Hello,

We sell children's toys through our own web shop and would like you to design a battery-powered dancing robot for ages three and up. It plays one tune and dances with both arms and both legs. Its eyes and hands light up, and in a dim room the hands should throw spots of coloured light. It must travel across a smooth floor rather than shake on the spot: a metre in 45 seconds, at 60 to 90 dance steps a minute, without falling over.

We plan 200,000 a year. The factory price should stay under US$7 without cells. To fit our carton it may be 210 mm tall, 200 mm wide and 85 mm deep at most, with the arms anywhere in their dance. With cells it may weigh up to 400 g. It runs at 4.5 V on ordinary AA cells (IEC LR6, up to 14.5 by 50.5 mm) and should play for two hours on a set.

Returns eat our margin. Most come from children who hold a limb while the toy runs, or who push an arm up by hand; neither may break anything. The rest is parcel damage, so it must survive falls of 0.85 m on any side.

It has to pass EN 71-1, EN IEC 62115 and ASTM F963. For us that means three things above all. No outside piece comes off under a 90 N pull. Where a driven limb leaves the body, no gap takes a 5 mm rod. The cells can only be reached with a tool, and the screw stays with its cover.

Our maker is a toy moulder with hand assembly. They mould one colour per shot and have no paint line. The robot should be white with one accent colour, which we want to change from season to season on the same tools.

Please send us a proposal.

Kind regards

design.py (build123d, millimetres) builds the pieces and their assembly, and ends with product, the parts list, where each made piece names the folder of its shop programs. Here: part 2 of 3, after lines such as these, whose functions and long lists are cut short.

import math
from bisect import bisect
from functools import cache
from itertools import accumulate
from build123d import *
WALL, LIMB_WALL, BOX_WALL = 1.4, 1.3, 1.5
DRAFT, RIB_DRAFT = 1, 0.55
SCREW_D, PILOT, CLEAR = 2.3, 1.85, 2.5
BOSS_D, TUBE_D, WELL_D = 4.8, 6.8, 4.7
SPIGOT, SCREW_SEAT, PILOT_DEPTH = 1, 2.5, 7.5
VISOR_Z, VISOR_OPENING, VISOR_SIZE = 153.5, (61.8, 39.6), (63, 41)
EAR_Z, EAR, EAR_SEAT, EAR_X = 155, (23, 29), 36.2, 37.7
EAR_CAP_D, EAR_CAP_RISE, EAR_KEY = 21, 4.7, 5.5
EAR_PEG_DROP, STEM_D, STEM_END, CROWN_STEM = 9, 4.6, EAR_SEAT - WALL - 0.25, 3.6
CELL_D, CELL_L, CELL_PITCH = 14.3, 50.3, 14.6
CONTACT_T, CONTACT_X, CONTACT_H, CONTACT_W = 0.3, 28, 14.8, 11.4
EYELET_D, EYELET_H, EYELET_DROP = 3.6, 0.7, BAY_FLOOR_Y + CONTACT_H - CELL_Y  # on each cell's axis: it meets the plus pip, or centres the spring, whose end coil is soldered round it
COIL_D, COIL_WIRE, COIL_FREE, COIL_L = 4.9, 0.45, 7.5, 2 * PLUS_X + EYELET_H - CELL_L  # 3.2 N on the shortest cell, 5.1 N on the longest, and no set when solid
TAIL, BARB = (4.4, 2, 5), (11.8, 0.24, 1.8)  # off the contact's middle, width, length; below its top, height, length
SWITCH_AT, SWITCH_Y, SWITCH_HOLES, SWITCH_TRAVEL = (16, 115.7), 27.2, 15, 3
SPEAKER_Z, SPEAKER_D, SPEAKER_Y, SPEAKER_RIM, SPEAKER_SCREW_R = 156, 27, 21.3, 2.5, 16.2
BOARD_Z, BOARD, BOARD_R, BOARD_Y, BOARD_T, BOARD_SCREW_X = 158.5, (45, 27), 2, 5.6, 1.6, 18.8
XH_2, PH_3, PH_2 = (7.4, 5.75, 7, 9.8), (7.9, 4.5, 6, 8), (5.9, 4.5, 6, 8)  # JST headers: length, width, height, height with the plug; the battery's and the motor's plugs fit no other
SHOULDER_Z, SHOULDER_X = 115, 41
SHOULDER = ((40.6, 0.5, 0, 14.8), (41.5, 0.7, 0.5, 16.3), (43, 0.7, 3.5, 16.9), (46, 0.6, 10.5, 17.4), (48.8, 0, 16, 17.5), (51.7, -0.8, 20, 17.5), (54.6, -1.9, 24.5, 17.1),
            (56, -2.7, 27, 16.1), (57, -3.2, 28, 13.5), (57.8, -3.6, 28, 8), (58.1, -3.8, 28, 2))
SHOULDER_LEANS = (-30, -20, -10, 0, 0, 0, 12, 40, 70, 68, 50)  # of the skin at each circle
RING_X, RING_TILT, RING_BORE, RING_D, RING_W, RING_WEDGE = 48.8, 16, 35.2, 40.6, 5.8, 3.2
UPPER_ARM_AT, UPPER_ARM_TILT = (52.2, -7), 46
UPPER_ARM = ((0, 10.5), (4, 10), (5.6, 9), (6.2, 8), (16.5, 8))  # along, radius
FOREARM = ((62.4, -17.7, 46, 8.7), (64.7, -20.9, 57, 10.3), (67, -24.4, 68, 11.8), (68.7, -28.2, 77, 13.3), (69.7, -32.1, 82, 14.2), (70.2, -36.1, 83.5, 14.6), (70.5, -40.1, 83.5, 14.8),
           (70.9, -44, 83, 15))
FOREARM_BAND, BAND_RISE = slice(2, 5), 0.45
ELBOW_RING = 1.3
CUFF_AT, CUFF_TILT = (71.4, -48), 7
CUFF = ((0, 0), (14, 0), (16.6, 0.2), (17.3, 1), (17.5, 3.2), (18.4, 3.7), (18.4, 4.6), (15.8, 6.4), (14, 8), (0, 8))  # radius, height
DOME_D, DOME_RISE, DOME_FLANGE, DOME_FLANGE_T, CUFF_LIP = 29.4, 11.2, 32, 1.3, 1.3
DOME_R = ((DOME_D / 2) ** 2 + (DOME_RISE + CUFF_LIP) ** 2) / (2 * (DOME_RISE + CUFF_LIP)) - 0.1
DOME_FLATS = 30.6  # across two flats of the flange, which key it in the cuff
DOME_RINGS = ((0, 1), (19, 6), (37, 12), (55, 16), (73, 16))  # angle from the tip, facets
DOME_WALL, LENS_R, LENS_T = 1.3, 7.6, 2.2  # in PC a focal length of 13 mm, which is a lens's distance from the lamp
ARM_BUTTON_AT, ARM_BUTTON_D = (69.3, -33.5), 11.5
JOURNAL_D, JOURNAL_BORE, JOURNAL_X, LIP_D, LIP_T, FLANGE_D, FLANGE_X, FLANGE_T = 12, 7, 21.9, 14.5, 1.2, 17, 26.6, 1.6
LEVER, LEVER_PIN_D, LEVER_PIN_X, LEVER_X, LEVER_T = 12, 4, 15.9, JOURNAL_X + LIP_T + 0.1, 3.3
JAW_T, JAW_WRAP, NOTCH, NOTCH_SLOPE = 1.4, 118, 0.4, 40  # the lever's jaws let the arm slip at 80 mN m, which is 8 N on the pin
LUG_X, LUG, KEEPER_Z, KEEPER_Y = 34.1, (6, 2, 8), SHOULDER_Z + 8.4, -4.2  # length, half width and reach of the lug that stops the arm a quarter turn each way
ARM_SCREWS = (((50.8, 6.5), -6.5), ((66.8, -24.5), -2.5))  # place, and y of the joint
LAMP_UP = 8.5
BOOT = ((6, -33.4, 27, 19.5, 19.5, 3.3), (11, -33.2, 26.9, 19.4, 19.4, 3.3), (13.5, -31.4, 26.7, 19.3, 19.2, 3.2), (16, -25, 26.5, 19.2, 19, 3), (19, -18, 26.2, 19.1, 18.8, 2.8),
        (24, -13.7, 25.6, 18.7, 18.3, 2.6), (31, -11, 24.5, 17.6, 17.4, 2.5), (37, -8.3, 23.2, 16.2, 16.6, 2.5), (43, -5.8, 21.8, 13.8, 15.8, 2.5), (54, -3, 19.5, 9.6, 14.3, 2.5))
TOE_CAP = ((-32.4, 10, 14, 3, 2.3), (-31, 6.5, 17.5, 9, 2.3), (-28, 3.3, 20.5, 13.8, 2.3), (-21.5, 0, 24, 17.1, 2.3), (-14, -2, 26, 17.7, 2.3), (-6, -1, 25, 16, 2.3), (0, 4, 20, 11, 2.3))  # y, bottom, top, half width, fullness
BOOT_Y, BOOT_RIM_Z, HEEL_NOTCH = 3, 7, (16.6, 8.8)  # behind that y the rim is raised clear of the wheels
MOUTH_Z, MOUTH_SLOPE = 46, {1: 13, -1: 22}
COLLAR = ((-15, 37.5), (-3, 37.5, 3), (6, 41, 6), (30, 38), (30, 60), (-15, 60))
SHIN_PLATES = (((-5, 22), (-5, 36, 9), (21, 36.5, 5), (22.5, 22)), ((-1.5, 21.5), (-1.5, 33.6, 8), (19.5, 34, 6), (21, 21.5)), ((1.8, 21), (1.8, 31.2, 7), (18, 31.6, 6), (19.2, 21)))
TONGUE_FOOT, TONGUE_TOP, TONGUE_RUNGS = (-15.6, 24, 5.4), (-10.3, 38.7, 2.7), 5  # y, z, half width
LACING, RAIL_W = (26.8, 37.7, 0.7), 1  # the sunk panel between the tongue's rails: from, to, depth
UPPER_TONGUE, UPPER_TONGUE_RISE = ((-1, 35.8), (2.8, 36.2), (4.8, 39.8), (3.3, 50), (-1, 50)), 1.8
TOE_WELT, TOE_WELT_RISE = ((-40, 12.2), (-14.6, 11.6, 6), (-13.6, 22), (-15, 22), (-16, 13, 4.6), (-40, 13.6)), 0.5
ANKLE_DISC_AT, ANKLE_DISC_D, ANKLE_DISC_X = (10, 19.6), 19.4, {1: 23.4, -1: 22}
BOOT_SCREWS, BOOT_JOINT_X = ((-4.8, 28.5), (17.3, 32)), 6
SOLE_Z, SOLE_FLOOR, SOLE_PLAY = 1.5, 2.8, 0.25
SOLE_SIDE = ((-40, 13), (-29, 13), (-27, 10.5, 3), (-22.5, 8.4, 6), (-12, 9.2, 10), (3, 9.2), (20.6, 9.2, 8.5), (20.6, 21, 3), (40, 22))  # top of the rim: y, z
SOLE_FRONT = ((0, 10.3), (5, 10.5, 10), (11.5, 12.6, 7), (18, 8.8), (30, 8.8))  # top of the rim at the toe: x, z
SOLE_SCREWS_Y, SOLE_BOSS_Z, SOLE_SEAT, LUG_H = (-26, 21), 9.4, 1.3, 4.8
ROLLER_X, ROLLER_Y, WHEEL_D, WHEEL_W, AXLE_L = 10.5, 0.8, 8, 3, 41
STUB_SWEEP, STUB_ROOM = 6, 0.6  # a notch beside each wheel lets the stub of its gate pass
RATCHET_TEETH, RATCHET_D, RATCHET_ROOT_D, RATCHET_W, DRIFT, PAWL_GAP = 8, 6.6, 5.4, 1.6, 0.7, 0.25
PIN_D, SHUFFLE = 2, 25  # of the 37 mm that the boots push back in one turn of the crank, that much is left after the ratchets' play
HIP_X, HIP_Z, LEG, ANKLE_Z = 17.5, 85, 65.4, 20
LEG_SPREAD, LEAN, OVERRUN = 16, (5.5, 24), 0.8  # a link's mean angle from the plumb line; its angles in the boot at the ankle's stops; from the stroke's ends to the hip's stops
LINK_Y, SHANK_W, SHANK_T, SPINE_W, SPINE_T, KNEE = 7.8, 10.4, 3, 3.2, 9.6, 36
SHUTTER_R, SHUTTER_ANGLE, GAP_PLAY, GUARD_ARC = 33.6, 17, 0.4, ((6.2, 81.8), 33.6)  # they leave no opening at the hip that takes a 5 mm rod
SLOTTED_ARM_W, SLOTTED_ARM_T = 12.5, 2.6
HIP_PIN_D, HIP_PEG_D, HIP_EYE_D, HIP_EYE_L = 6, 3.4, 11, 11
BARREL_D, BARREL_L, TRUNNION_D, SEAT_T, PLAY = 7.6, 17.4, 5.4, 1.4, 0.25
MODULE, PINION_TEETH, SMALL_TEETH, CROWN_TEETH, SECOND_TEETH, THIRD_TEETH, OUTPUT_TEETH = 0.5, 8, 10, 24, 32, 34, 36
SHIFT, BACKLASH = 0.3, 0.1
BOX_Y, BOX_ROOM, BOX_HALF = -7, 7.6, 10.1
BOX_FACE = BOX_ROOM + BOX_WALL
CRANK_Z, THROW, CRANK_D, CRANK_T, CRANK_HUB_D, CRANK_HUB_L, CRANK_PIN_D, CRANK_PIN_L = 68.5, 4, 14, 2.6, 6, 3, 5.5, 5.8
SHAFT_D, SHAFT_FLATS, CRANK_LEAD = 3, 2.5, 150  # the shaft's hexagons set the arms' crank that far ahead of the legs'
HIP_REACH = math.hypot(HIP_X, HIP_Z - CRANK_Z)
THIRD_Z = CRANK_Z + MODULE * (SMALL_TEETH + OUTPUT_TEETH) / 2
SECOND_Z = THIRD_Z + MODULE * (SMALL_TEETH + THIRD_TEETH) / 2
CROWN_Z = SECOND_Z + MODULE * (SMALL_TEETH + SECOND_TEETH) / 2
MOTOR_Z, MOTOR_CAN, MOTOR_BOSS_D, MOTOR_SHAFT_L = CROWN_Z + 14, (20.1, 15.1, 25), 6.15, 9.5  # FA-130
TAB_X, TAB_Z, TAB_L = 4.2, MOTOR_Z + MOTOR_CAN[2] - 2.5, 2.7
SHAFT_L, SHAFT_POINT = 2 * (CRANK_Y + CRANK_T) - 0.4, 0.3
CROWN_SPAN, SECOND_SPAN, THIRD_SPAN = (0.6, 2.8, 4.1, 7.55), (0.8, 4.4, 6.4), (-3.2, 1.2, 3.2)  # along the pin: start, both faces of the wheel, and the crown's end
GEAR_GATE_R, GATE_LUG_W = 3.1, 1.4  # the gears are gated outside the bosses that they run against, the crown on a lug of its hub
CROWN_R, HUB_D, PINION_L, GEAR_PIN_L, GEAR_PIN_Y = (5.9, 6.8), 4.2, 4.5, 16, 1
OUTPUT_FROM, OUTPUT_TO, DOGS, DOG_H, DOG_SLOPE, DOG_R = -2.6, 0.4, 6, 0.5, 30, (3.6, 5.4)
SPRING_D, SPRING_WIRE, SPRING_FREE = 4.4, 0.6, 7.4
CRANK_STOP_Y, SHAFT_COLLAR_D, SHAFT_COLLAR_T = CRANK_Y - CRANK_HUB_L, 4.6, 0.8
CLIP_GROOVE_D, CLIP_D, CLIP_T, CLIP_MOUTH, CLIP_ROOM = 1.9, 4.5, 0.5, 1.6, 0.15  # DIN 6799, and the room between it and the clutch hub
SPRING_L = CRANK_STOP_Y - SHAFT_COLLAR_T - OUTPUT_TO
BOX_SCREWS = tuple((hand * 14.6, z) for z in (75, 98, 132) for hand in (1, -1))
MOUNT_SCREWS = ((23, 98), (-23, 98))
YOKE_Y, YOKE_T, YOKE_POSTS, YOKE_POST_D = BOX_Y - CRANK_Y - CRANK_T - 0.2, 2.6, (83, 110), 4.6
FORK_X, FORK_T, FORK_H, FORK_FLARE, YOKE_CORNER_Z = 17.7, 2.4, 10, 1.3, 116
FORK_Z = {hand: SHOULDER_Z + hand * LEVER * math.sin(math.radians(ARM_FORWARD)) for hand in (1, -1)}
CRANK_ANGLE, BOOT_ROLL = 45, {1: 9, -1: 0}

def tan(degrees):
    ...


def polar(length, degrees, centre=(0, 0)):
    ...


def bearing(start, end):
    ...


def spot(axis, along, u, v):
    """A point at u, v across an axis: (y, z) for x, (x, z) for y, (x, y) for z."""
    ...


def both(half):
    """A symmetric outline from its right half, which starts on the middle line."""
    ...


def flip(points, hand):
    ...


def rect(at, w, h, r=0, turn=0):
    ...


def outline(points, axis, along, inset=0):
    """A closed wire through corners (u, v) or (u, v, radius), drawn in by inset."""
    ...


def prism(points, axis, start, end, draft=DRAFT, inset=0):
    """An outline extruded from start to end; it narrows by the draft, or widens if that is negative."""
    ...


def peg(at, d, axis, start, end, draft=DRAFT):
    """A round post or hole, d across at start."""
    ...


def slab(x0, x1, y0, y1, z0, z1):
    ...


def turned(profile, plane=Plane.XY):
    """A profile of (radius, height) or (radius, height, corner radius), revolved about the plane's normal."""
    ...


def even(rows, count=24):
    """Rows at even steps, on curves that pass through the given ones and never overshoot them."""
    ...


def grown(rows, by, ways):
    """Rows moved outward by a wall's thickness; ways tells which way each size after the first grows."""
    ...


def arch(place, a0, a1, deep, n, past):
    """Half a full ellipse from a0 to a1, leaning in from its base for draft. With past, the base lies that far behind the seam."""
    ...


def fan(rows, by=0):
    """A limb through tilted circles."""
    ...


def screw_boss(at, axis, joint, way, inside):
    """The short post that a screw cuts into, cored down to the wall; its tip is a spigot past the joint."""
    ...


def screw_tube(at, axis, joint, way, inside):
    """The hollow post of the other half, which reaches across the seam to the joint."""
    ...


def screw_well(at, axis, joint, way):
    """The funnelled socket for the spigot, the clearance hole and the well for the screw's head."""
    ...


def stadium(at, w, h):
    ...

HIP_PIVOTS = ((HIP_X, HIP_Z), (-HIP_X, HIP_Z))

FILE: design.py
def make_ear_cap():
    r = EAR_CAP_D / 2
    with BuildPart() as cap:
        add(turned([(0, 0), (r, 0), (r - 0.2, EAR_CAP_RISE - 2, 2.2), (r / 2.5, EAR_CAP_RISE, 14), (0, EAR_CAP_RISE)]))
        add(turned([(0, -1), (r - 1.4, -1), (r - 1.6, EAR_CAP_RISE - 3.3, 1), (r / 2.5, EAR_CAP_RISE - 1.7, 10), (0, EAR_CAP_RISE - 1.7)]), mode=Mode.SUBTRACT)
        add(prism(rect((0, 0), 2.4, 11, 1.15, -35), "z", EAR_CAP_RISE - 0.8, EAR_CAP_RISE + 1, -3), mode=Mode.SUBTRACT)
        add(peg((0, 0), STEM_D - 0.1, "z", STEM_END - EAR_X, EAR_CAP_RISE - 1.2, -DRAFT))
        add(peg((0, EAR_KEY), 2, "z", -1.2, EAR_CAP_RISE - 1.5, -DRAFT))
        add(peg((0, 0), PILOT, "z", -5, EAR_CAP_RISE - 2, 0), mode=Mode.SUBTRACT)
    return cap.part


# ---------------------------------------------------------------- arms, drawn as the left one, hanging from the shoulder axis

def tilted(at, tilt):
    """A plane at (x, z) whose normal points outward, and down by tilt."""
    return Plane((at[0], 0, at[1]), x_dir=(0, 1, 0), z_dir=(math.cos(math.radians(tilt)), 0, -math.sin(math.radians(tilt))))


CUFF_PLANE = tilted(CUFF_AT, -90 - CUFF_TILT)


def roofed(x0, x1, reach=25):
    """A disc's room between x0 and x1, thinner away from the seam, for draft."""
    lean = reach * tan(RIB_DRAFT)
    return prism([(x0, 0), (x0 + lean, -reach), (x1 - lean, -reach), (x1, 0), (x1 - lean, reach), (x0 + lean, reach)], "z", -30, 30, 0)


@cache
def arm_room(wall):
    """The hollow of the arm, from the journal to the cuff."""
    shoulder = [(*polar(-wall * math.sin(math.radians(lean)), -tilt, (x, z)), tilt, r - wall * math.cos(math.radians(lean))) for (x, z, tilt, r), lean in zip(SHOULDER, SHOULDER_LEANS)]
    with BuildPart() as room:
        add(fan(even(shoulder, 18)) & roofed(SHOULDER_X + wall, 80))
        add(turned([(0, -4), (8 - wall, -4), (8 - wall, 18), (0, 18)], tilted(UPPER_ARM_AT, UPPER_ARM_TILT)))
        add(fan(FOREARM, -wall))
        add(turned([(0, -3), (DOME_D / 2 + 0.15 + LIMB_WALL - wall, -3), (DOME_D / 2 + 0.15 + LIMB_WALL - wall, 5.2 - wall / 2), (9, 6 - wall / 2), (0, 6 - wall / 2)], CUFF_PLANE))
        add(peg((0, 0), JOURNAL_BORE + 2 * (LIMB_WALL - wall), "x", JOURNAL_X - 2, SHOULDER_X + 4, 0))
    return room.part


def notches():
    """Two V notches in the journal, on its seam, for the noses of the lever's jaws."""
    r, run = JOURNAL_D / 2, 1 / tan(NOTCH_SLOPE)
    return [prism([(0, way * (r - NOTCH)), (run, way * (r - NOTCH + 1)), (-run, way * (r - NOTCH + 1))], "x", JOURNAL_X + LIP_T, FLANGE_X, 0) for way in (1, -1)]


@cache
def arm_shell():
    with BuildPart() as arm:
        add(fan(even(SHOULDER, 22)) & roofed(SHOULDER_X, 80))
        add(turned([(0, 0), *((r, s) for s, r in UPPER_ARM), (0, UPPER_ARM[-1][0])], tilted(UPPER_ARM_AT, UPPER_ARM_TILT)))
        add(fan(FOREARM))
        x, z, tilt, r = FOREARM[0]
        add(turned([(r - 1.5, -ELBOW_RING - 0.1), (r + 1.6, -ELBOW_RING, 1.1), (r + 1.6, ELBOW_RING, 1.1), (r - 1.5, ELBOW_RING + 0.1)], tilted((x, z), tilt)))
        add(fan(FOREARM[FOREARM_BAND], BAND_RISE))
        add(turned(CUFF, CUFF_PLANE))
        # hollow journal with its flange, the lip that keeps the lever, and the stop lug
        add(peg((0, 0), JOURNAL_D, "x", JOURNAL_X + 0.5, SHOULDER_X + 1, 0))
        add([peg((0, 0), d, "x", x - 1, x + 3, 0) & roofed(x, x + thick) for d, x, thick in ((FLANGE_D, FLANGE_X, FLANGE_T), (LIP_D, JOURNAL_X, LIP_T))])
        add(prism(rect((LUG_X, 2 - LUG[2]), LUG[0], 4), "y", 0, -LUG[1]))
        add(notches(), mode=Mode.SUBTRACT)
        add(arm_room(LIMB_WALL), mode=Mode.SUBTRACT)
        r, top = DOME_FLANGE / 2 + 0.15, CUFF_LIP + DOME_FLANGE_T + 0.1
        groove = turned([(0, CUFF_LIP - 0.5), (r, CUFF_LIP), (r, top), (0, top + 0.5)], CUFF_PLANE)
        add(groove & slab(0, 100, 20, -DOME_FLATS / 2 - 0.1, -70, 0), mode=Mode.SUBTRACT)
        add(slab(0, 100, 0, -40, -70, 40), mode=Mode.INTERSECT)
    return arm.part


def arm_turned_over(shape, side, hand):
    """All four halves are drawn as a left front one, and mirrored."""
    shape = shape.mirror(Plane.XZ) if side > 0 else shape
    return shape.mirror(Plane.YZ) if hand < 0 else shape


def arm_half(side, hand):
    inside = arm_room(LIMB_WALL / 2)
    lamp = CUFF_PLANE.from_local_coords((0, 0, LAMP_UP + 0.5))
    with BuildPart() as half:
        add(arm_shell())
        if side < 0:
            button = [(0, 0), (ARM_BUTTON_D / 2 + 0.1, 0), (ARM_BUTTON_D / 2, 3.8, 0.4), (5, 3.8), (4.9, 4.4, 0.3), (4.1, 4.4), (4, 5.2, 0.5), (2.9, 5.2), (2.7, 4.6), (0, 4.6)]
            add(turned(button, Plane((ARM_BUTTON_AT[0], -11, ARM_BUTTON_AT[1]), z_dir=(0, -1, 0))) - inside)
            add([prism(rect(ARM_BUTTON_AT, 5.8, 0.9, 0, turn), "y", -15, -16, 2) for turn in (45, -45)])
        # screw posts and the lamp's seat
        add([screw_boss(at, "y", joint, -1, inside) if side < 0 else screw_tube(at, "y", -joint, -1, inside) for at, joint in ARM_SCREWS])
        add(prism(rect((lamp.X, lamp.Z), 8.4, 3, 0, CUFF_TILT), "y", 0, -20, -RIB_DRAFT) & inside)
        add(turned([(0, -3), (2.55, -3), (2.55, -0.05), (3, -0.05), (3, 1.05), (2, 1.05), (2, 3), (0, 3)], CUFF_PLANE.offset(LAMP_UP)), mode=Mode.SUBTRACT)
        if side > 0:
            add([screw_well(at, "y", -joint, -1) for at, joint in ARM_SCREWS], mode=Mode.SUBTRACT)
    return arm_turned_over(half.part, side, hand)


def make_left_arm_front():
    return arm_half(-1, 1)


def make_left_arm_rear():
    return arm_half(1, 1)


def make_right_arm_front():
    return arm_half(-1, -1)


def make_right_arm_rear():
    return arm_half(1, -1)


def make_shoulder_lever():
    """A C clip about z, with the yoke's pin on its back. It snaps round the journal, and its noses ride out of their notches when the arm is turned or held."""
    bore, nose, tip = JOURNAL_D / 2 + 0.1, JOURNAL_D / 2 - NOTCH + 0.03, LEVER_X + LEVER_T / 2 - LEVER_PIN_X
    with BuildPart() as lever:
        with BuildSketch():
            Circle(bore + JAW_T)
            with Locations((LEVER / 2, 0)):
                SlotCenterToCenter(LEVER, LEVER_PIN_D + 0.4)
            Circle(bore, mode=Mode.SUBTRACT)
            Polygon((0, 0), polar(20, JAW_WRAP), (-20, 0), polar(20, -JAW_WRAP), align=None, mode=Mode.SUBTRACT)
            for way in (1, -1):
                Polygon(*[(0, way * nose), (0.8 / tan(NOTCH_SLOPE), way * (nose + 0.8)), (-0.8 / tan(NOTCH_SLOPE), way * (nose + 0.8))][::way], align=None)
        extrude(amount=LEVER_T / 2, both=True)
        add(turned([(0, 0), (LEVER_PIN_D / 2 + 0.07, 0), (LEVER_PIN_D / 2 - 0.02, tip, 0.6), (0, tip)], Plane((LEVER, 0, 0))))
        add([peg((LEVER, 0), 1.3, "z", 0, way * (tip + 1), -RIB_DRAFT) for way in (1, -1)], mode=Mode.SUBTRACT)
    return lever.part


def make_shoulder_ring():
    """About x; wide on top and narrow under the arm."""
    rows = [(RING_W / 2 * math.sin(a), 0, RING_WEDGE * math.sin(a), RING_BORE / 2 + 0.6 + (RING_D / 2 - RING_BORE / 2 - 0.6) * math.cos(a)) for a in (math.radians(20 * k) for k in range(-4, 5))]
    with BuildPart() as ring:
        add(fan(rows))
        add([peg((0, 0), RING_BORE, "x", 0, way * 6, -DRAFT) for way in (1, -1)], mode=Mode.SUBTRACT)
    return ring.part


def make_dome():
    """A ball's cap with six-sided facets. Behind each is a convex lens that throws the lamp's light as a spot; the top ring has none, because the core couldn't leave it."""
    centre, lenses = Vector(0, 0, DOME_R - DOME_RISE - CUFF_LIP), []
    with BuildPart() as dome:
        add(peg((0, 0), DOME_D, "z", 0, -15, 1.5))
        for ring, (angle, count) in enumerate(DOME_RINGS):
            for turn in (360 * (k + ring % 2 / 2) / count for k in range(count)):
                way = Vector(*polar(math.sin(math.radians(angle)), turn), -math.cos(math.radians(angle)))
                split(bisect_by=Plane(centre + way * DOME_R, z_dir=way), keep=Keep.BOTTOM)
                if ring < len(DOME_RINGS) - 1:
                    lenses.append(Solid.make_sphere(LENS_R, Plane(centre + way * (DOME_R - LENS_T + LENS_R), x_dir=way, z_dir=(*polar(1, turn + 90), 0)), -90, 90))
        with BuildSketch():
            Circle(DOME_FLANGE / 2)
            Rectangle(DOME_FLANGE + 1, DOME_FLATS, mode=Mode.INTERSECT)
        extrude(amount=DOME_FLANGE_T)
        add(Solid.make_sphere(DOME_R - DOME_WALL, Plane(centre), -90, 0).cut(*lenses), mode=Mode.SUBTRACT)
    return dome.part


# ---------------------------------------------------------------- boots, drawn as the left one; half is 1 for the outer half and -1 for the inner

@cache
def boot_half_body(half, by=0, past=0):
    rows = grown([(z, toe, heel, out if half > 0 else inward, n) for z, toe, heel, out, inward, n in even(BOOT, 26)], by, (-1, 1, 1))
    if past:
        rows[0][0], rows[-1][0] = BOOT[0][0] - 0.5, BOOT[-1][0] + 0.5
    return Solid.make_loft([arch(lambda y, d: Vector(half * d, y, z), toe, heel, deep, n, past) for z, toe, heel, deep, n in rows])


def ankle_disc(half, wall=0):
    r, face = ANKLE_DISC_D / 2 - wall, ANKLE_DISC_X[half] - wall
    rim = [(r - 0.4, face, 1.3), (r - 2.2, face), (r - 2.4, face - 0.3), (0, face - 0.3)] if not wall else [(r - 0.4, face - 0.3, 0.5), (0, face - 0.3)]
    return turned([(0, 8), (r + 0.3, 8), *rim], Plane((0, *ANKLE_DISC_AT), x_dir=(0, 0, 1), z_dir=(half, 0, 0)))


@cache
def boot_skin(half, by=0, past=0):
    toe = grown(even(TOE_CAP, 16), by, (-1, 1, 1))
    with BuildPart() as skin:
        add(Solid.make_loft([arch(lambda z, d: Vector(half * d, y, z), low, top, deep, n, past) for y, low, top, deep, n in toe]) - slab(-30, 30, -40, 10, -10, BOOT[0][0] + 0.2))
        add(boot_half_body(half, by, past))
        add(ankle_disc(half, -by))
    return skin.part


def over_mouth(half, down=0):
    """Above the boot's top, which falls toward the inner side."""
    slope = tan(MOUTH_SLOPE[half])
    return prism([(-30, MOUTH_Z - down - 30 * slope), (30, MOUTH_Z - down + 30 * slope), (30, 70), (-30, 70)], "y", -40, 40, 0)


def under_rim(half):
    y, z = HEEL_NOTCH
    return prism([(-70, -20), (70, -20), (70, z), (y, z), (y, BOOT_RIM_Z), (-70, BOOT_RIM_Z)], "x", 0, half * 50, -RIB_DRAFT)


def link_slot(half):
    """In the boot's top; its ends are the ankle's stops."""
    edge = lambda way, lean: [polar(way * shank_half(LEG - s), lean, polar(s, 90 + lean, (0, ANKLE_Z))) for s in (14, LEG - KNEE, 36)]
    sweep_room = prism(edge(1, LEAN[0]) + edge(-1, LEAN[1])[::-1], "y", -20, 30, 0)
    return sweep_room & prism(rect((LINK_Y - BOOT_Y, MOUTH_Z), SPINE_T + 2 * GAP_PLAY + 0.4, 30), "x", -half, half * 20, RIB_DRAFT)

def lacing(half):
    """The sunk panel of the tongue, between its rail and the seam, and the rungs that are to stay in it."""
    (y0, z0, w0), (y1, z1, w1), (low, high, deep) = TONGUE_FOOT, TONGUE_TOP, LACING
    front, wide = lambda z: y0 + (y1 - y0) * (z - z0) / (z1 - z0), lambda z: w0 + (w1 - w0) * (z - z0) / (z1 - z0) - RAIL_W
    panel = prism([(front(low) - 2, low), (front(high) - 2, high), (front(high) + deep, high), (front(low) + deep, low)], "x", -half, half * 7)
    rungs = [prism(rect((front(z) + deep, z), 1.1, 0.9, 0, bearing((y0, z0), (y1, z1)) - 90), "x", -half * 2, half * 8, -DRAFT) for z in (low + (high - low) * (k + 1) / (TONGUE_RUNGS + 1) for k in range(TONGUE_RUNGS))]
    return panel & prism(flip([(-2, low - 1), (wide(low - 1), low - 1), (wide(high + 1), high + 1), (-2, high + 1)], half), "y", -25, 0, 0), rungs


def ankle_seats_y():
    return [LINK_Y - BOOT_Y + way * (BARREL_L / 2 + 0.2 + SEAT_T / 2) for way in (1, -1)]


def axle_seats_y():
    return [ROLLER_Y + way * (AXLE_L / 2 - WHEEL_W - 3) for way in (1, -1)]


def lug_cores(y):
    """The pilot hole of a sole's screw, and the pocket that hollows its lug from below."""
    return [peg((0, y), PILOT, "z", SOLE_BOSS_Z - 1, SOLE_BOSS_Z + LUG_H + 0.5, 0), prism(rect((7.4, y), 9.6, 2.3, 0.8), "z", SOLE_BOSS_Z - 1, SOLE_BOSS_Z + LUG_H - LIMB_WALL)]


@cache
def boot_half(half):
    inside = boot_skin(half, -LIMB_WALL / 2, 2)
    plate = lambda points, rise: prism(points, "x", 0, half * 30) & boot_half_body(half, rise)
    (y0, z0, w0), (y1, z1, w1) = TONGUE_FOOT, TONGUE_TOP
    panel, rungs = lacing(half)
    under_top = over_mouth(half, LIMB_WALL + 0.1) if half < 0 else prism(rect((0, MOUTH_Z - LIMB_WALL + 15), 80, 30), "x", 0, 30, -DRAFT)
    with BuildPart() as boot:
        add(boot_skin(half))
        add(plate(COLLAR, 0.8))
        add([plate(points, 0.45 * k) for k, points in enumerate(SHIN_PLATES[:3 if half > 0 else 1], 1)])
        add(prism(TOE_WELT, "x", 0, half * 22, RIB_DRAFT) & boot_skin(half, TOE_WELT_RISE))
        add(prism(flip(UPPER_TONGUE, half), "y", -20, 0, 0) & boot_half_body(half, UPPER_TONGUE_RISE))
        add(prism([(y0, z0), (y1, z1), (y1 + 4, z1 + 0.5), (y0 + 5, z0)], "x", 0, half * 7) & prism(flip([(-1, z0 - 1), (w0, z0 - 1), (w1, z1 + 1), (-1, z1 + 1)], half), "y", -20, 0, 0))
        add(panel.cut(*rungs), mode=Mode.SUBTRACT)
        add(boot_skin(half, -LIMB_WALL, 1) - under_top, mode=Mode.SUBTRACT)
        add([over_mouth(half), under_rim(half), link_slot(half)], mode=Mode.SUBTRACT)
        # screw posts, ribs with the halves of the ankle's seats, and ribs that rest on the axles
        add([(screw_boss if half > 0 else screw_tube)(at, "x", BOOT_JOINT_X, half, inside) for at in BOOT_SCREWS])
        for y, high in zip(ankle_seats_y(), (12, 10.6 if half > 0 else 12.4)):
            seat = peg((0, ANKLE_Z), TRUNNION_D + 0.2, "y", y - 2, y + 2, 0)
            add((prism(rect((y, ANKLE_Z - 6.4 + high / 2), SEAT_T, high), "x", 0, half * 25, -RIB_DRAFT) & inside) - seat)
        for y in axle_seats_y():
            add(prism(rect((y, (WHEEL_D + PIN_D) / 2 + 1.4), 1.1, 2.5), "x", half * (ROLLER_X - 3), half * (ROLLER_X + 3), -RIB_DRAFT))
            add((prism(rect((y, BOOT_RIM_Z + 2), 1.3, 5.4), "x", half * (ROLLER_X - 3), half * 25, -RIB_DRAFT) & inside) - under_rim(half))
        if half > 0:  # lugs for the sole's screws
            for y in SOLE_SCREWS_Y:
                lug = prism(rect((y, SOLE_BOSS_Z + LUG_H / 2), BOSS_D - 0.4, LUG_H - 0.04), "x", -2.4, 25, -RIB_DRAFT)
                add(lug & boot_skin(half, -LIMB_WALL / 2, 3))
                add(lug_cores(y), mode=Mode.SUBTRACT)
        else:
            add([screw_well(at, "x", BOOT_JOINT_X, -1) for at in BOOT_SCREWS], mode=Mode.SUBTRACT)
    return boot.part


def make_left_boot_outer():
    return boot_half(1)


def make_left_boot_inner():
    return boot_half(-1)


def make_right_boot_outer():
    return boot_half(1).mirror(Plane.YZ)


def make_right_boot_inner():
    return boot_half(-1).mirror(Plane.YZ)


def sole_plan(z, by):
    _, toe, heel, half, _, n = BOOT[0]
    full = lambda v: math.copysign(abs(v) ** (2 / n), v)
    fine = [Vector((half + by) * full(c), (toe + heel) / 2 + ((heel - toe) / 2 + by) * full(s), z) for c, s in (polar(1, 90 + k / 2) for k in range(721))]
    run = [0, *accumulate((b - a).length for a, b in zip(fine, fine[1:]))]
    return Wire([Edge.make_spline([fine[max(bisect(run, run[-1] * k / 36) - 1, 0)] for k in range(36)], periodic=True)])


def ratchet_windows(top):
    """Under each pawl, for a wheel's teeth."""
    return [prism(rect((hand * ROLLER_X + DRIFT / 2, ROLLER_Y + way * (AXLE_L / 2 - WHEEL_W - RATCHET_W / 2)), RATCHET_D + DRIFT + 0.6, RATCHET_W + 0.6), "z", 0, top, 0) for hand in (1, -1) for way in (1, -1)]


def make_sole():
    out, top = SOLE_PLAY + LIMB_WALL, 24
    with BuildPart() as sole:
        add(Solid.make_loft([sole_plan(SOLE_Z, out - 1.2), sole_plan(SOLE_Z + 0.5, out - 0.4), sole_plan(SOLE_FLOOR, out), sole_plan(top, out - (top - SOLE_FLOOR) * tan(RIB_DRAFT))], ruled=True))
        add(Solid.make_loft([sole_plan(SOLE_FLOOR, SOLE_PLAY), sole_plan(top + 1, SOLE_PLAY + (top + 1 - SOLE_FLOOR) * tan(RIB_DRAFT))], ruled=True), mode=Mode.SUBTRACT)
        # wavy rim
        add(prism([*SOLE_SIDE, (40, 30), (-40, 30)], "x", -30, 30, 0), mode=Mode.SUBTRACT)
        add(prism(both([*SOLE_FRONT, (30, 30), (0, 30)]), "y", -40, -21, 0), mode=Mode.SUBTRACT)
        # long seats of the axles, pawls with a ramp on top, windows for the wheels, screw bosses
        axis_z = WHEEL_D / 2
        for x in (ROLLER_X, -ROLLER_X):
            nose = x + RATCHET_D / 2 + PAWL_GAP
            pawl = [(nose, SOLE_FLOOR - 0.5), (nose + 2.4, SOLE_FLOOR - 0.5), (nose + 2.3, axis_z + 1.6), (nose + 1.1, axis_z + 1.6), (nose, axis_z + 0.5)]
            for y, way in zip(axle_seats_y(), (1, -1)):
                teeth_y = ROLLER_Y + way * (AXLE_L / 2 - WHEEL_W - RATCHET_W / 2)
                add(prism(rect((x + DRIFT / 2, y), 6 + DRIFT, 1.6), "z", SOLE_FLOOR - 0.5, axis_z + PIN_D / 2 - 0.2))
                add(prism(pawl, "y", teeth_y - way * (RATCHET_W / 2 + 0.2), teeth_y + way * (RATCHET_W / 2 - 0.4), 0))
                add(prism(rect((x + DRIFT / 2, ROLLER_Y + way * (AXLE_L - WHEEL_W) / 2), WHEEL_D + DRIFT + 0.6, WHEEL_W + 0.6), "z", 0, SOLE_FLOOR + 0.01, 0), mode=Mode.SUBTRACT)
                add(prism(rect((x + DRIFT / 2, ROLLER_Y + way * (AXLE_L / 2 + 0.3)), STUB_SWEEP + DRIFT + 0.2, 2 * STUB_ROOM), "z", 0, SOLE_FLOOR + 0.01, 0), mode=Mode.SUBTRACT)
            add(prism(rect((x + DRIFT / 2, axis_z + 2), PIN_D + DRIFT + 0.2, PIN_D + 4.2, PIN_D / 2), "y", ROLLER_Y - AXLE_L / 2, ROLLER_Y + AXLE_L / 2, 0), mode=Mode.SUBTRACT)
        add(ratchet_windows(axis_z), mode=Mode.SUBTRACT)
        add([peg((0, y), TUBE_D, "z", SOLE_FLOOR - 0.5, SOLE_BOSS_Z) for y in SOLE_SCREWS_Y])
        add([peg((0, y), WELL_D, "z", SOLE_BOSS_Z - SOLE_SEAT, 0, -DRAFT) for y in SOLE_SCREWS_Y] + [peg((0, y), CLEAR, "z", 0, SOLE_BOSS_Z + 1, 0) for y in SOLE_SCREWS_Y], mode=Mode.SUBTRACT)
    return sole.part


def make_wheel():
    """Its teeth are square, so that one wheel serves both ends of an axle."""
    with BuildPart() as wheel:
        add(turned([(0, 0), (WHEEL_D / 2, 0), (WHEEL_D / 2, WHEEL_W, 0.6), (0, WHEEL_W)]))
        with BuildSketch(Plane.XY.offset(WHEEL_W)):
            with PolarLocations(RATCHET_D / 4, RATCHET_TEETH):
                Rectangle(RATCHET_D / 2, 0.9)
            Circle(RATCHET_D / 2, mode=Mode.INTERSECT)
            Circle(RATCHET_ROOT_D / 2)
        extrude(amount=RATCHET_W)
        top = WHEEL_W + RATCHET_W
        add(turned([(0, -1), (PIN_D / 2 - 0.01, -1), (PIN_D / 2 - 0.01, top - 0.3), (PIN_D / 2 + 0.3, top), (0, top)]), mode=Mode.SUBTRACT)
    return wheel.part


# ---------------------------------------------------------------- leg link, drawn as the left one, hanging plumb from its hip

def shank_half(down):
    """Half the link's width, that far below the hip."""
    return SHANK_W / 2 - (SHANK_W - BARREL_D + 0.6) / 2 * max(down - KNEE, 0) / (LEG - KNEE)


def slotted_arm():
    """Its outline and its slot's."""
    aim, half = bearing((HIP_X, HIP_Z), (0, CRANK_Z)) - LEG_SPREAD, SLOTTED_ARM_W / 2
    at = lambda along, across, r=0: (*polar(across, aim + 90, polar(along, aim)), r)
    end = HIP_REACH + THROW + half
    arm = [at(0, 0.6 - HIP_EYE_D / 2), at(12, -half, 10), at(end, -half, half - 0.1), at(end, half, half - 0.1), at(14, half, 8), (1 - SHANK_W / 2, -14), (1 - SHANK_W / 2, 0)]
    return arm, rect(polar(HIP_REACH, aim), 2 * THROW + CRANK_PIN_D + 1, CRANK_PIN_D + 0.2, CRANK_PIN_D / 2 + 0.1, aim)


def make_drive_link():
    """Its slotted arm lies to one side of its middle plane, so that the two legs' arms pass each other on the one crank pin."""
    arm, slot = slotted_arm()
    edge = lambda way, inward=0, downs=(0, KNEE, LEG): [(way * (shank_half(down) - inward), -down) for down in downs]
    root, half_arc = -90 - math.degrees(math.asin((SHANK_W / 2 - 1) / SHUTTER_R)), SHUTTER_ANGLE / 2 + 1
    arc = lambda r: [polar(r, root), (*polar(r / math.cos(math.radians(half_arc)), root - half_arc), r - 3), polar(r, root - 2 * half_arc)]
    panels = [[*edge(-1, SPINE_W + 0.4, (top, bottom - 5)), *edge(1, 1.2, (bottom, top + 5))] for top, bottom in ((9, 29.5), (26.5, 42), (39, 58))]  # sunk between slanting ribs
    with BuildPart() as link:
        # blade, spine, shutter, the hip's eye, and the ankle's barrel with its trunnion
        add(prism(edge(1) + edge(-1, 1)[::-1], "y", 0, SHANK_T / 2))
        add([prism(panel, "y", 0.7, SHANK_T, -DRAFT) for panel in panels], mode=Mode.SUBTRACT)
        add([prism(edge(-1) + edge(-1, SPINE_W)[::-1], "y", 0, SPINE_T / 2), prism(arc(SHUTTER_R) + arc(SHUTTER_R - WALL)[::-1], "y", 0, SPINE_T / 2)])
        add([peg((0, 0), HIP_EYE_D, "y", 0, HIP_EYE_L / 2), peg((0, -LEG), BARREL_D, "y", 0, BARREL_L / 2), peg((0, -LEG), TRUNNION_D, "y", 0, BARREL_L / 2 + SEAT_T + 0.6, 0)])
        add(peg((0, -LEG), TRUNNION_D - 2.6, "y", 0, BARREL_L, -RIB_DRAFT), mode=Mode.SUBTRACT)
        mirror(about=Plane.XZ)
        add(prism(arm, "y", 0.1, 0.1 + SLOTTED_ARM_T))
        add([prism(slot, "y", -1, SPINE_T, 0), peg((0, 0), HIP_PIN_D + 0.15, "y", -HIP_EYE_L, HIP_EYE_L, 0)], mode=Mode.SUBTRACT)
    return link.part


# ---------------------------------------------------------------- gearbox; y counts from its seam

def involute(angle):
    return math.tan(angle) - angle


def half_tooth(teeth, shift, r):
    """Half the angle that a tooth takes at radius r, in degrees."""
    pitch, pressure = MODULE * teeth / 2, math.radians(20)
    base = pitch * math.cos(pressure)
    thick = MODULE * (math.pi / 2 + 2 * shift * math.tan(pressure)) - BACKLASH / 2
    return math.degrees(thick / (2 * pitch) + involute(pressure) - involute(math.acos(min(base / r, 1))))


def gear(teeth, axis, start, end, first):
    """Involute teeth; the first points that way. Pinions are shifted out and wheels in; the wheels' teeth are long, so that a mesh overlaps by 1.1 with all its play taken up."""
    shift, pitch = SHIFT if teeth <= SMALL_TEETH else -SHIFT, MODULE * teeth / 2
    addendum, dedendum = {PINION_TEETH: (0.85, 1.25), SMALL_TEETH: (0.9, 1.35)}.get(teeth, (1.1, 1.25))
    root, tip = pitch + MODULE * (shift - dedendum), pitch + MODULE * (shift + addendum)
    foot = max(root, pitch * math.cos(math.radians(20)))
    edges = []
    for k in range(teeth):
        at = lambda r, way, step=0: spot(axis, start, *polar(r, first + (k + step) * 360 / teeth + way * half_tooth(teeth, shift, r)))
        radii = (foot, (foot + tip) / 2, tip)
        edges += [Edge.make_three_point_arc(*(at(r, -1) for r in radii)), Edge.make_line(at(tip, -1), at(tip, 1)), Edge.make_three_point_arc(*(at(r, 1) for r in radii[::-1]))]
        corners = [at(foot, 1), *([at(root, 1), at(root, -1, 1)] if foot > root else []), at(foot, -1, 1)]
        edges += [Edge.make_line(a, b) for a, b in zip(corners, corners[1:])]
    return Solid.extrude(Face(Wire(edges)), spot(axis, end - start, 0, 0))


def wheel_teeth(teeth, start, end):
    return gear(teeth, "y", start, end, 90 + 180 / teeth)


def small_teeth(start, end):
    return gear(SMALL_TEETH, "y", start, end, -90)


def gear_bore():
    return peg((0, 0), PIN_D + 0.1, "y", -10, 10, 0)


def make_pinion():
    with BuildPart() as pinion:
        add(gear(PINION_TEETH, "z", 0, PINION_L, 90))
        Hole((PIN_D - 0.05) / 2)
    return pinion.part


def make_crown_gear():
    hub, root, back, end = CROWN_SPAN
    tip = MODULE * (PINION_TEETH / 2 + SHIFT - 0.95)

    def section(r, turn):
        """A tooth at radius r: the rack that rolls on the pinion there."""
        rolling = r * PINION_TEETH / CROWN_TEETH
        flank = math.acos(MODULE * PINION_TEETH / 2 * math.cos(math.radians(20)) / rolling)
        half = math.pi * r / CROWN_TEETH - rolling * math.radians(half_tooth(PINION_TEETH, SHIFT, rolling)) - BACKLASH / 3
        corners = [(way * min(half + (y - rolling) * math.tan(flank), 0.44 * math.tau * r / CROWN_TEETH), y) for way, y in ((1, root + 0.02), (1, tip), (-1, tip), (-1, root + 0.02))]
        return outline(corners, "z", r).rotate(Axis.Y, turn)

    with BuildPart() as crown:
        add([peg((0, 0), 2 * CROWN_R[1] + 0.4, "y", root, back, 0), peg((0, 0), HUB_D, "y", root, hub, 0), small_teeth(back, end)])
        add(prism(rect((GEAR_GATE_R / 2, 0), GEAR_GATE_R + GATE_LUG_W, GATE_LUG_W, 0.6), "y", root, hub, 0))
        add([Solid.make_loft([section(r, (k + 0.5) * 360 / CROWN_TEETH) for r in CROWN_R], ruled=True) for k in range(CROWN_TEETH)])
        add(gear_bore(), mode=Mode.SUBTRACT)
    return crown.part


def compound_gear(teeth, span):
    start, near, far = span
    with BuildPart() as both_gears:
        add([small_teeth(start, near), wheel_teeth(teeth, near, far)])
        add(gear_bore(), mode=Mode.SUBTRACT)
    return both_gears.part


def make_second_gear():
    return compound_gear(SECOND_TEETH, SECOND_SPAN)


def make_third_gear():
    return compound_gear(THIRD_TEETH, THIRD_SPAN)


def dogs(play=0):
    """Greased dogs with flat ramps, which ride out of their pockets at about 80 mN m when a limb is held."""
    high, run = DOG_H + play, 1 / tan(DOG_SLOPE)
    ramp = [(way * (0.45 + play + (high - y) * run), OUTPUT_FROM + y) for way, y in ((1, -0.1), (1, high), (-1, high), (-1, -0.1))]
    return [prism(ramp, "z", DOG_R[0] - 2 * play, DOG_R[1] + 2 * play, 0).rotate(Axis.Y, k * 360 / DOGS) for k in range(DOGS)]


def hexagon(flats, turn=0):
    return [polar(flats / math.sqrt(3), turn + 60 * k) for k in range(6)]


def make_output_gear():
    with BuildPart() as output:
        add(wheel_teeth(OUTPUT_TEETH, OUTPUT_FROM, OUTPUT_TO))
        add([peg((0, 0), SHAFT_D + 0.1, "y", -10, 10, 0), *dogs(0.03)], mode=Mode.SUBTRACT)
    return output.part


def make_clutch_hub():
    with BuildPart() as hub:
        add([peg((0, 0), 12, "y", OUTPUT_FROM, OUTPUT_FROM - 1.6, 0), peg((0, 0), CRANK_HUB_D, "y", OUTPUT_FROM - 1, CLIP_T + CLIP_ROOM - CRANK_STOP_Y, 0), *dogs()])
        add(prism(hexagon(SHAFT_FLATS - 0.06), "y", -10, 10, 0), mode=Mode.SUBTRACT)
    return hub.part


def coil(d, wire, length):
    with BuildPart() as spring:
        Cylinder(d / 2, length, align=(Align.CENTER, Align.CENTER, Align.MIN))
        Hole(d / 2 - wire)
    return spring.part


def make_clutch_spring():
    return coil(SPRING_D, SPRING_WIRE, SPRING_L)


def coned_shaft(d, length, point=SHAFT_POINT):
    with BuildPart() as shaft:
        Cylinder(d / 2, length)
        chamfer(shaft.edges().filter_by(GeomType.CIRCLE), point)
    return shaft.part


SHAFT_ENDS = ((-SHAFT_L / 2, OUTPUT_FROM), (SHAFT_L / 2, CRANK_STOP_Y))  # each hexagon, from its tip to its shoulder
SHAFT_COLLAR, SHAFT_GROOVE = (CRANK_STOP_Y - SHAFT_COLLAR_T, CRANK_STOP_Y), (-CRANK_STOP_Y, CLIP_T + 0.05 - CRANK_STOP_Y)


def make_crankshaft():
    """Round where the output gear slides. Its collar and the clip in its groove take the clutch spring's thrust.
    The clutch hub is pressed on up to the shoulder, the front crank up to the clip, and the rear crank up to the collar."""
    with BuildPart() as shaft:
        add(coned_shaft(SHAFT_D, SHAFT_L, 2 * SHAFT_POINT))
        add([peg((0, 0), SHAFT_D + 1, "z", *end, 0) - prism(hexagon(SHAFT_FLATS), "z", *end, 0) for end in SHAFT_ENDS], mode=Mode.SUBTRACT)
        add(peg((0, 0), SHAFT_COLLAR_D, "z", *SHAFT_COLLAR, 0))
        add(peg((0, 0), SHAFT_D + 1, "z", *SHAFT_GROOVE, 0) - peg((0, 0), CLIP_GROOVE_D, "z", *SHAFT_GROOVE, 0), mode=Mode.SUBTRACT)
    return shaft.part


def make_clutch_clip():
    with BuildPart() as clip:
        with BuildSketch():
            Circle(CLIP_D / 2)
            Circle(CLIP_GROOVE_D / 2, mode=Mode.SUBTRACT)
            Rectangle(CLIP_D, CLIP_MOUTH, align=(Align.MIN, Align.CENTER), mode=Mode.SUBTRACT)
        extrude(amount=CLIP_T)
    return clip.part


def make_axle():
    """Knurled where the wheels are pressed on."""
    return coned_shaft(PIN_D, AXLE_L)


def make_crank():
    """Its hub is the journal that runs in the case. On the rear crank a screw in the pin keeps both legs on."""
    with BuildPart() as crank:
        Cylinder(CRANK_D / 2, CRANK_T, align=(Align.CENTER, Align.CENTER, Align.MIN))
        add(turned([(0, 0), (CRANK_HUB_D / 2, 0), (CRANK_HUB_D / 2, 0.3 - CRANK_HUB_L), (CRANK_HUB_D / 2 - 0.3, -CRANK_HUB_L), (0, -CRANK_HUB_L)]))
        add(peg((THROW, 0), CRANK_PIN_D, "z", CRANK_T, CRANK_T + CRANK_PIN_L, 0))
        chamfer(crank.faces().sort_by(Axis.Z)[-1].edges(), 0.3)
        add([prism(hexagon(SHAFT_FLATS - 0.06, -CRANK_LEAD / 2), "z", -5, CRANK_T, 0), peg((THROW, 0), PILOT, "z", CRANK_T - 1, CRANK_T + CRANK_PIN_L, 0)], mode=Mode.SUBTRACT)
    return crank.part


def case_room():
    low, high = CRANK_Z - BOX_HALF, MOTOR_Z + MOTOR_CAN[2] + 0.1
    return [(-BOX_HALF, low, BOX_HALF), (BOX_HALF, low, BOX_HALF), (BOX_HALF, high), (-BOX_HALF, high)]


def gearbox_half(side):
    floor, face = side * BOX_ROOM, side * BOX_FACE
    gears = ((CROWN_Z, CROWN_SPAN), (SECOND_Z, SECOND_SPAN), (THIRD_Z, THIRD_SPAN))
    with BuildPart() as case:
        add([prism(case_room(), "y", floor, 0, DRAFT, -BOX_WALL - 0.1), prism(case_room(), "y", floor, face, DRAFT, -BOX_WALL - 0.1)])
        for x, z in BOX_SCREWS:
            tie = rect((math.copysign(BOX_HALF + 2.2, x), z), 4, 1.6)
            if side < 0:
                add(prism(rect((x - math.copysign(0.8, x), z), 7.2, 5.6, 1.5), "y", 0, -SCREW_SEAT))
            else:
                add([peg((x, z), BOSS_D + 0.2, "y", floor, 0), peg((x, z), BOSS_D + 0.2, "y", floor, face), prism(tie, "y", floor, 0), prism(tie, "y", floor, face)])
        add(prism(case_room(), "y", floor, -side, -DRAFT), mode=Mode.SUBTRACT)
        # the motor's shelf, and bosses that set the gears along their pins
        add(prism(rect((0, MOTOR_Z - 0.8), 2 * BOX_HALF + 1, 1.5), "y", floor, 0))
        add([peg((0, 0), MOTOR_BOSS_D + 0.1, "z", MOTOR_Z - 2, MOTOR_Z + 1, 0), peg((0, 0), 10.2, "z", MOTOR_Z + 20, MOTOR_Z + 30, 0)], mode=Mode.SUBTRACT)
        add(prism(rect((0, MOTOR_Z + 10), 12, 13, 2), "y", floor - side * 0.5, face + side, 0), mode=Mode.SUBTRACT)  # vent over the motor's can
        if side < 0:
            add([peg((0, z), HUB_D, "y", span[0] - 0.2, floor, -DRAFT) for z, span in gears])
            add(prism(rect((0, TAB_Z - 0.3), 2 * TAB_X + 3.4, 5.2, 1), "y", floor + 0.5, face - 1, 0), mode=Mode.SUBTRACT)  # window for the motor's tabs
            for z in YOKE_POSTS:
                add([peg((0, z), 7, "y", face, YOKE_Y - BOX_Y + 0.1), peg((0, z), YOKE_POST_D, "y", face, YOKE_Y - BOX_Y - YOKE_T - 0.2, RIB_DRAFT)])
                add(peg((0, z), PILOT + 0.1, "y", -15, face + 0.4, RIB_DRAFT), mode=Mode.SUBTRACT)
        else:
            wing = both([(0, HIP_Z - 5), (HIP_X + 4.5, HIP_Z - 5, 4), (MOUNT_SCREWS[0][0] + 4, MOUNT_SCREWS[0][1] + 3.3, 3), (0, MOUNT_SCREWS[0][1] + 3.3)])
            add(prism(wing, "y", floor, face))
            add([*(peg((0, z), HUB_D, "y", span[-1] + 0.2, floor, -DRAFT) for z, span in gears[1:]), *(peg((0, z), HUB_D, "y", face, face + 1.2) for z, span in gears)])
            tip, r, bore = LINK_Y - BOX_Y + HIP_EYE_L / 2 + 0.1 - floor, HIP_PIN_D / 2, HIP_PEG_D / 2 + 0.1
            for x, z in HIP_PIVOTS:  # hollow hip pins
                pin = Plane((x, floor, z), z_dir=(0, 1, 0))
                add(turned([(0, 0), (r, 0), (r, BOX_WALL), (r - 0.11, tip - 0.4), (r - 0.5, tip), (0, tip)], pin))
                add(turned([(0, 0), (bore - 0.13, 0), (bore, tip - 0.3), (bore + 0.3, tip), (0, tip)], pin), mode=Mode.SUBTRACT)
            add([peg(at, CLEAR, "y", 0, 20, 0) for at in MOUNT_SCREWS], mode=Mode.SUBTRACT)
        add([peg((0, z), PIN_D + 0.02, "y", GEAR_PIN_Y + side * (GEAR_PIN_L / 2 + 0.2), -side, -RIB_DRAFT) for z, span in gears], mode=Mode.SUBTRACT)
        add([peg(at, CLEAR, "y", 1, -4, 0) if side < 0 else peg(at, PILOT + 0.1, "y", -1, 12, RIB_DRAFT) for at in BOX_SCREWS], mode=Mode.SUBTRACT)
        add(peg((0, CRANK_Z), CRANK_HUB_D + 0.15, "y", -12, 12, 0), mode=Mode.SUBTRACT)
    return case.part


def make_gearbox_front():
    return gearbox_half(-1)


def make_gearbox_rear():
    return gearbox_half(1)


def over_fork(hand):
    """What is cut off a fork's root, to clear the front shell."""
    top = FORK_Z[hand] + FORK_H / 2
    return prism([(YOKE_Y, YOKE_CORNER_Z), (YOKE_Y + 3, top + 0.6), (YOKE_Y + 3, top + 30), (YOKE_Y, top + 30)], "x", hand * (FORK_X - FORK_T), hand * (FORK_X + FORK_T), 0)


def make_yoke():
    """At mid stroke. The front crank lifts it; its short fork takes the left lever's pin and its long fork the right one's. Both have flared mouths."""
    wide, eye, high, spine = FORK_X + FORK_T / 2 + 0.1, THROW + CRANK_PIN_D / 2 + 3, CRANK_PIN_D / 2 + 2.7, YOKE_POST_D / 2 + 3.3
    foot = lambda hand: FORK_Z[hand] - FORK_H / 2 - 0.1
    plate = both([(0, CRANK_Z - high), (eye, CRANK_Z - high, 3), (eye, CRANK_Z + high, 2), (spine, CRANK_Z + high + 3), (spine, foot(-1) - 14), (wide, foot(-1) - 1), (wide, YOKE_CORNER_Z),
                  (spine + 3, YOKE_CORNER_Z), (spine - 1.5, YOKE_POSTS[1] + THROW + 5.2), (0, YOKE_POSTS[1] + THROW + 5.2)])
    with BuildPart() as yoke:
        add(prism(plate, "y", YOKE_Y, YOKE_Y - YOKE_T, 1))
        add(prism(stadium((0, CRANK_Z), 2 * THROW + CRANK_PIN_D + 1, CRANK_PIN_D + 0.2), "y", YOKE_Y + 1, YOKE_Y - 3, 0), mode=Mode.SUBTRACT)
        add([prism(stadium((0, z), YOKE_POST_D + 0.2, YOKE_POST_D + 2 * THROW + 0.8), "y", YOKE_Y + 1, YOKE_Y - 3, 0) for z in YOKE_POSTS], mode=Mode.SUBTRACT)
        for hand, near, far in ((1, -LEVER - 2.4, -LEVER + 4.4), (-1, LEVER - 4.2, LEVER + 0.6)):
            z, half = FORK_Z[hand], LEVER_PIN_D / 2 + 0.1
            jaw = [(near, half - 0.03), (far, half + 0.03), (far + 2, half + FORK_FLARE)]
            mouth = prism([(y, z + v) for y, v in jaw] + [(y, z - v) for y, v in jaw[::-1]], "x", hand * (FORK_X - FORK_T), hand * (FORK_X + FORK_T), 0)
            add(prism(rect((hand * FORK_X, z), FORK_T, FORK_H), "y", YOKE_Y, far + 1.8, RIB_DRAFT).cut(mouth, over_fork(hand)))
    return yoke.part


# ---------------------------------------------------------------- electrics and bought parts

def eyelets(cells):
    return [((k - (cells - 1) / 2) * CELL_PITCH, -EYELET_DROP) for k in range(cells)]


def barb(half):
    """On a contact's edge; it bites into the side of the slot."""
    top, high, long = BARB
    return [(half, -top - long), (half + high, -top - 0.3), (half + high, -top), (half, -top)]


def contact(cells):
    """Flat on z = 0 with its top edge at y = 0, and an eyelet drawn up for each cell. The single one has a solder tail."""
    half = (CONTACT_W + (cells - 1) * CELL_PITCH) / 2
    with BuildPart() as strip:
        with BuildSketch():
            Rectangle(2 * half, CONTACT_H, align=(Align.CENTER, Align.MAX))
            for hand in (1, -1):
                Polygon(*flip([(half - 1, -BARB[0]), *barb(half)[:3]], hand)[::hand], align=None)
            if cells == 1:
                with Locations((TAIL[0], -CONTACT_H)):
                    Rectangle(*TAIL[1:], align=(Align.CENTER, Align.MAX))
        extrude(amount=CONTACT_T)
        with Locations(*eyelets(cells)):
            Cylinder((EYELET_D + CONTACT_T) / 2, CONTACT_T + EYELET_H, align=(Align.CENTER, Align.CENTER, Align.MIN))
            Hole(EYELET_D / 2)
    return strip.part


def make_contact_spring():
    return coil(COIL_D, COIL_WIRE, COIL_L)


def make_end_contact():
    return contact(1)


def make_bridge_contact():
    return contact(2)


def make_board():
    with BuildPart() as board:
        with BuildSketch():
            RectangleRounded(*BOARD, BOARD_R)
            with Locations((BOARD_SCREW_X, 0), (-BOARD_SCREW_X, 0)):
                Circle(CLEAR / 2, mode=Mode.SUBTRACT)
        extrude(amount=BOARD_T)
    return board.part


def make_socket(long, wide, high, plugged):
    """A JST header with its plug in."""
    with BuildPart() as socket:
        Box(long, wide, high, align=(Align.CENTER, Align.CENTER, Align.MIN))
        Box(long - 0.1, wide - 1.1, plugged, align=(Align.CENTER, Align.CENTER, Align.MIN))
    return socket.part


def make_motor():
    """Its two solder tabs stand out of one flat of the end cap."""
    wide, flat, long = MOTOR_CAN
    with BuildPart() as can:
        with BuildSketch():
            Circle(wide / 2)
            Rectangle(wide, flat, mode=Mode.INTERSECT)
        extrude(amount=-long)
        add([peg((0, 0), 10, "z", -long, -long - 2.3, 0), peg((0, 0), MOTOR_BOSS_D, "z", 0, 1.7, 0)])
        add([slab(hand * (TAB_X - 0.15), hand * (TAB_X + 0.15), 0, flat / 2 + TAB_L, MOTOR_Z - TAB_Z - 1, MOTOR_Z - TAB_Z + 1) for hand in (1, -1)])
        add(peg((0, 0), PIN_D + 0.06, "z", -20, 2, 0), mode=Mode.SUBTRACT)
    return can.part


def make_motor_shaft():
    with BuildPart() as shaft:
        add(peg((0, 0), PIN_D, "z", -19.9, MOTOR_SHAFT_L, 0))
    return shaft.part


def make_capacitor():
    """A ceramic disc whose two leads reach the motor's tabs on either side."""
    with BuildPart() as capacitor:
        add(turned([(0, -1), (2, -1, 0.8), (2, 1, 0.8), (0, 1)]))
        add(peg((0, 0), 0.5, "x", 0.15 - TAB_X, TAB_X - 0.15, 0))
    return capacitor.part


def make_speaker():
    r = SPEAKER_D / 2
    with BuildPart() as speaker:
        add(turned([(0, 1), (r - 2, 0.3), (r - 1.5, 0), (r, 0), (r, SPEAKER_RIM), (8, SPEAKER_RIM), (7.5, 5), (0, 5)]))
    return speaker.part

def make_switch():
    with BuildPart() as switch:
        add([slab(-9.8, 9.8, -2.85, 2.85, -0.5, 0), slab(-5.2, 5.2, -2.85, 2.85, -5.5, 0), *(slab(x - 0.4, x + 0.4, -0.2, 0.2, -8.5, -5) for x in (-3, 0, 3))])
        add([peg((way * SWITCH_HOLES / 2, 0), 2.2, "z", -1, 1, 0) for way in (1, -1)], mode=Mode.SUBTRACT)
        add([slab(-1.5 - SWITCH_TRAVEL / 2, 1.5 + SWITCH_TRAVEL / 2, -1.55, 1.55, -1, 1), slab(-2.5 - SWITCH_TRAVEL / 2, 2.5 + SWITCH_TRAVEL / 2, -2.05, 2.05, -3.05, -0.55)], mode=Mode.SUBTRACT)
    return switch.part


def make_switch_knob():
    with BuildPart() as knob:
        add([slab(-1.5, 1.5, -1.5, 1.5, -1, 8), slab(-2.5, 2.5, -2, 2, -3, -0.6)])
    return knob.part


def make_cell():
    r = CELL_D / 2
    with BuildPart() as cell:
        add(turned([(0, 0), (r - 0.4, 0), (r, 0.5), (r, 48.6), (r - 0.4, 49.1), (2.55, 49.1), (2.55, CELL_L), (0, CELL_L)]))
    return cell.part


def make_lamp(d, high):
    with BuildPart() as lamp:
        add(turned([(0, 0), (d / 2 + 0.4, 0), (d / 2 + 0.4, 1), (d / 2, 1), (d / 2, high, d / 2 - 0.1), (0, high)]))
        add(slab(-1.5, 1.5, -0.25, 0.25, -4, 0))
    return lamp.part


def make_gear_pin():
    with BuildPart() as pin:
        Cylinder(PIN_D / 2, GEAR_PIN_L, align=(Align.CENTER, Align.CENTER, Align.MIN))
        chamfer(pin.edges().filter_by(GeomType.CIRCLE), 0.2)
    return pin.part


def make_screw(length, d=SCREW_D, washer=0, waist=0):
    """Pan head with a cross recess; with washer, a flange of that diameter under the head; with waist, thinned for that length."""
    head, high = 0.95 * d, 0.83 * d
    flange = [(washer / 2, 0), (washer / 2, 0.5), (head, 0.5)] if washer else [(head, 0)]
    neck = [(d / 2, -waist), (0.37 * d, -waist), (0.37 * d, 0)] if waist else [(d / 2, 0)]
    with BuildPart() as screw:
        add(turned([(0, -length), (0.1 * d, -length), (d / 2, 0.8 * d - length), *neck, *flange, (head, 0.58 * high), (0.63 * d, high), (0, high)]))
        add([prism(rect((0, 0), d, 0.5, 0, turn), "z", high - 0.9, high + 1, 0) for turn in (0, 90)], mode=Mode.SUBTRACT)
    return screw.part



def swung(at, degrees):
    """A place at (x, z), turned about y; positive is anticlockwise as seen from the front."""
    return Pos(at[0], 0, at[1]) * Rot(0, -degrees, 0)


def leg_angle(hand, crank=CRANK_ANGLE):
    """How far a link stands outward from the plumb line."""
    hip = HIP_X, HIP_Z
    return LEG_SPREAD + bearing(hip, polar(THROW, 90 + hand * (crank - 90), (0, CRANK_Z))) - bearing(hip, (0, CRANK_Z))


def ankle_at(hand, crank=CRANK_ANGLE):
    x, z = polar(LEG, leg_angle(hand, crank) - 90, (HIP_X, HIP_Z))
    return hand * x, z


def link_place(hand):
    return Pos(0, LINK_Y, 0) * Rot(0, 0, 90 - 90 * hand) * swung((HIP_X, HIP_Z), leg_angle(hand))


def boot_place(hand):
    return swung(ankle_at(hand), hand * BOOT_ROLL[hand]) * Pos(0, BOOT_Y, -ANKLE_Z)


YOKE_LIFT = polar(THROW, CRANK_ANGLE + CRANK_LEAD)[1]


def arm_angle(hand, lift=YOKE_LIFT):
    """How far an arm hangs forward. The left lever points ahead and the right one back, so the arms swing in opposition."""
    return math.degrees(math.asin(hand * (FORK_Z[hand] + lift - SHOULDER_Z) / LEVER))


def arm_place(hand):
    return Pos(0, 0, SHOULDER_Z) * Rot(-arm_angle(hand), 0, 0)


def cuff_place(hand):
    return arm_place(hand) * swung((hand * CUFF_AT[0], CUFF_AT[1]), hand * CUFF_TILT)


def facing(at, y, side):
    """A place at (x, z) and y, whose z points backward (side 1) or forward (side -1)."""
    return Pos(at[0], y, at[1]) * Rot(-90 * side, 0, 0)


def point(place, *at):
    return [round(v, 3) for v in (place * Pos(*at)).position]


if __name__ == "__main__":
    HANDS = (1, -1)
    ring, dome, sole, wheel, ear_cap, crank, drive_link, lever = make_shoulder_ring(), make_dome(), make_sole(), make_wheel(), make_ear_cap(), make_crank(), make_drive_link(), make_shoulder_lever()
    end_contact, bridge_contact, cell, socket, hand_lamp, eye_lamp = make_end_contact(), make_bridge_contact(), make_cell(), make_socket(*PH_2), make_lamp(5, 8.6), make_lamp(3, 5.2)
    gear_pin, axle, contact_spring = make_gear_pin(), make_axle(), make_contact_spring()
    long_screw, short_screw, switch_screw, washer_screw = make_screw(8), make_screw(6), make_screw(5, 2), make_screw(5, washer=8)
    left_boot, right_boot, left_arm, right_arm = boot_place(1), boot_place(-1), arm_place(1), arm_place(-1)
    case, visor = Pos(0, BOX_Y, 0), Pos(0, 0, VISOR_Z)
    motor, board = Pos(0, BOX_Y, MOTOR_Z) * Rot(180, 0, 0), facing((0, BOARD_Z), BOARD_Y, -1)
    switch = facing(SWITCH_AT, SWITCH_Y, 1)
    ears = [Pos(hand * EAR_X, 0, EAR_Z) * Rot(90, 0, 0) * Rot(0, hand * 90, 0) for hand in HANDS]
    rollers = [boot_place(hand) * facing((x, WHEEL_D / 2), ROLLER_Y, 1) for hand in HANDS for x in (-hand * ROLLER_X, hand * ROLLER_X)]
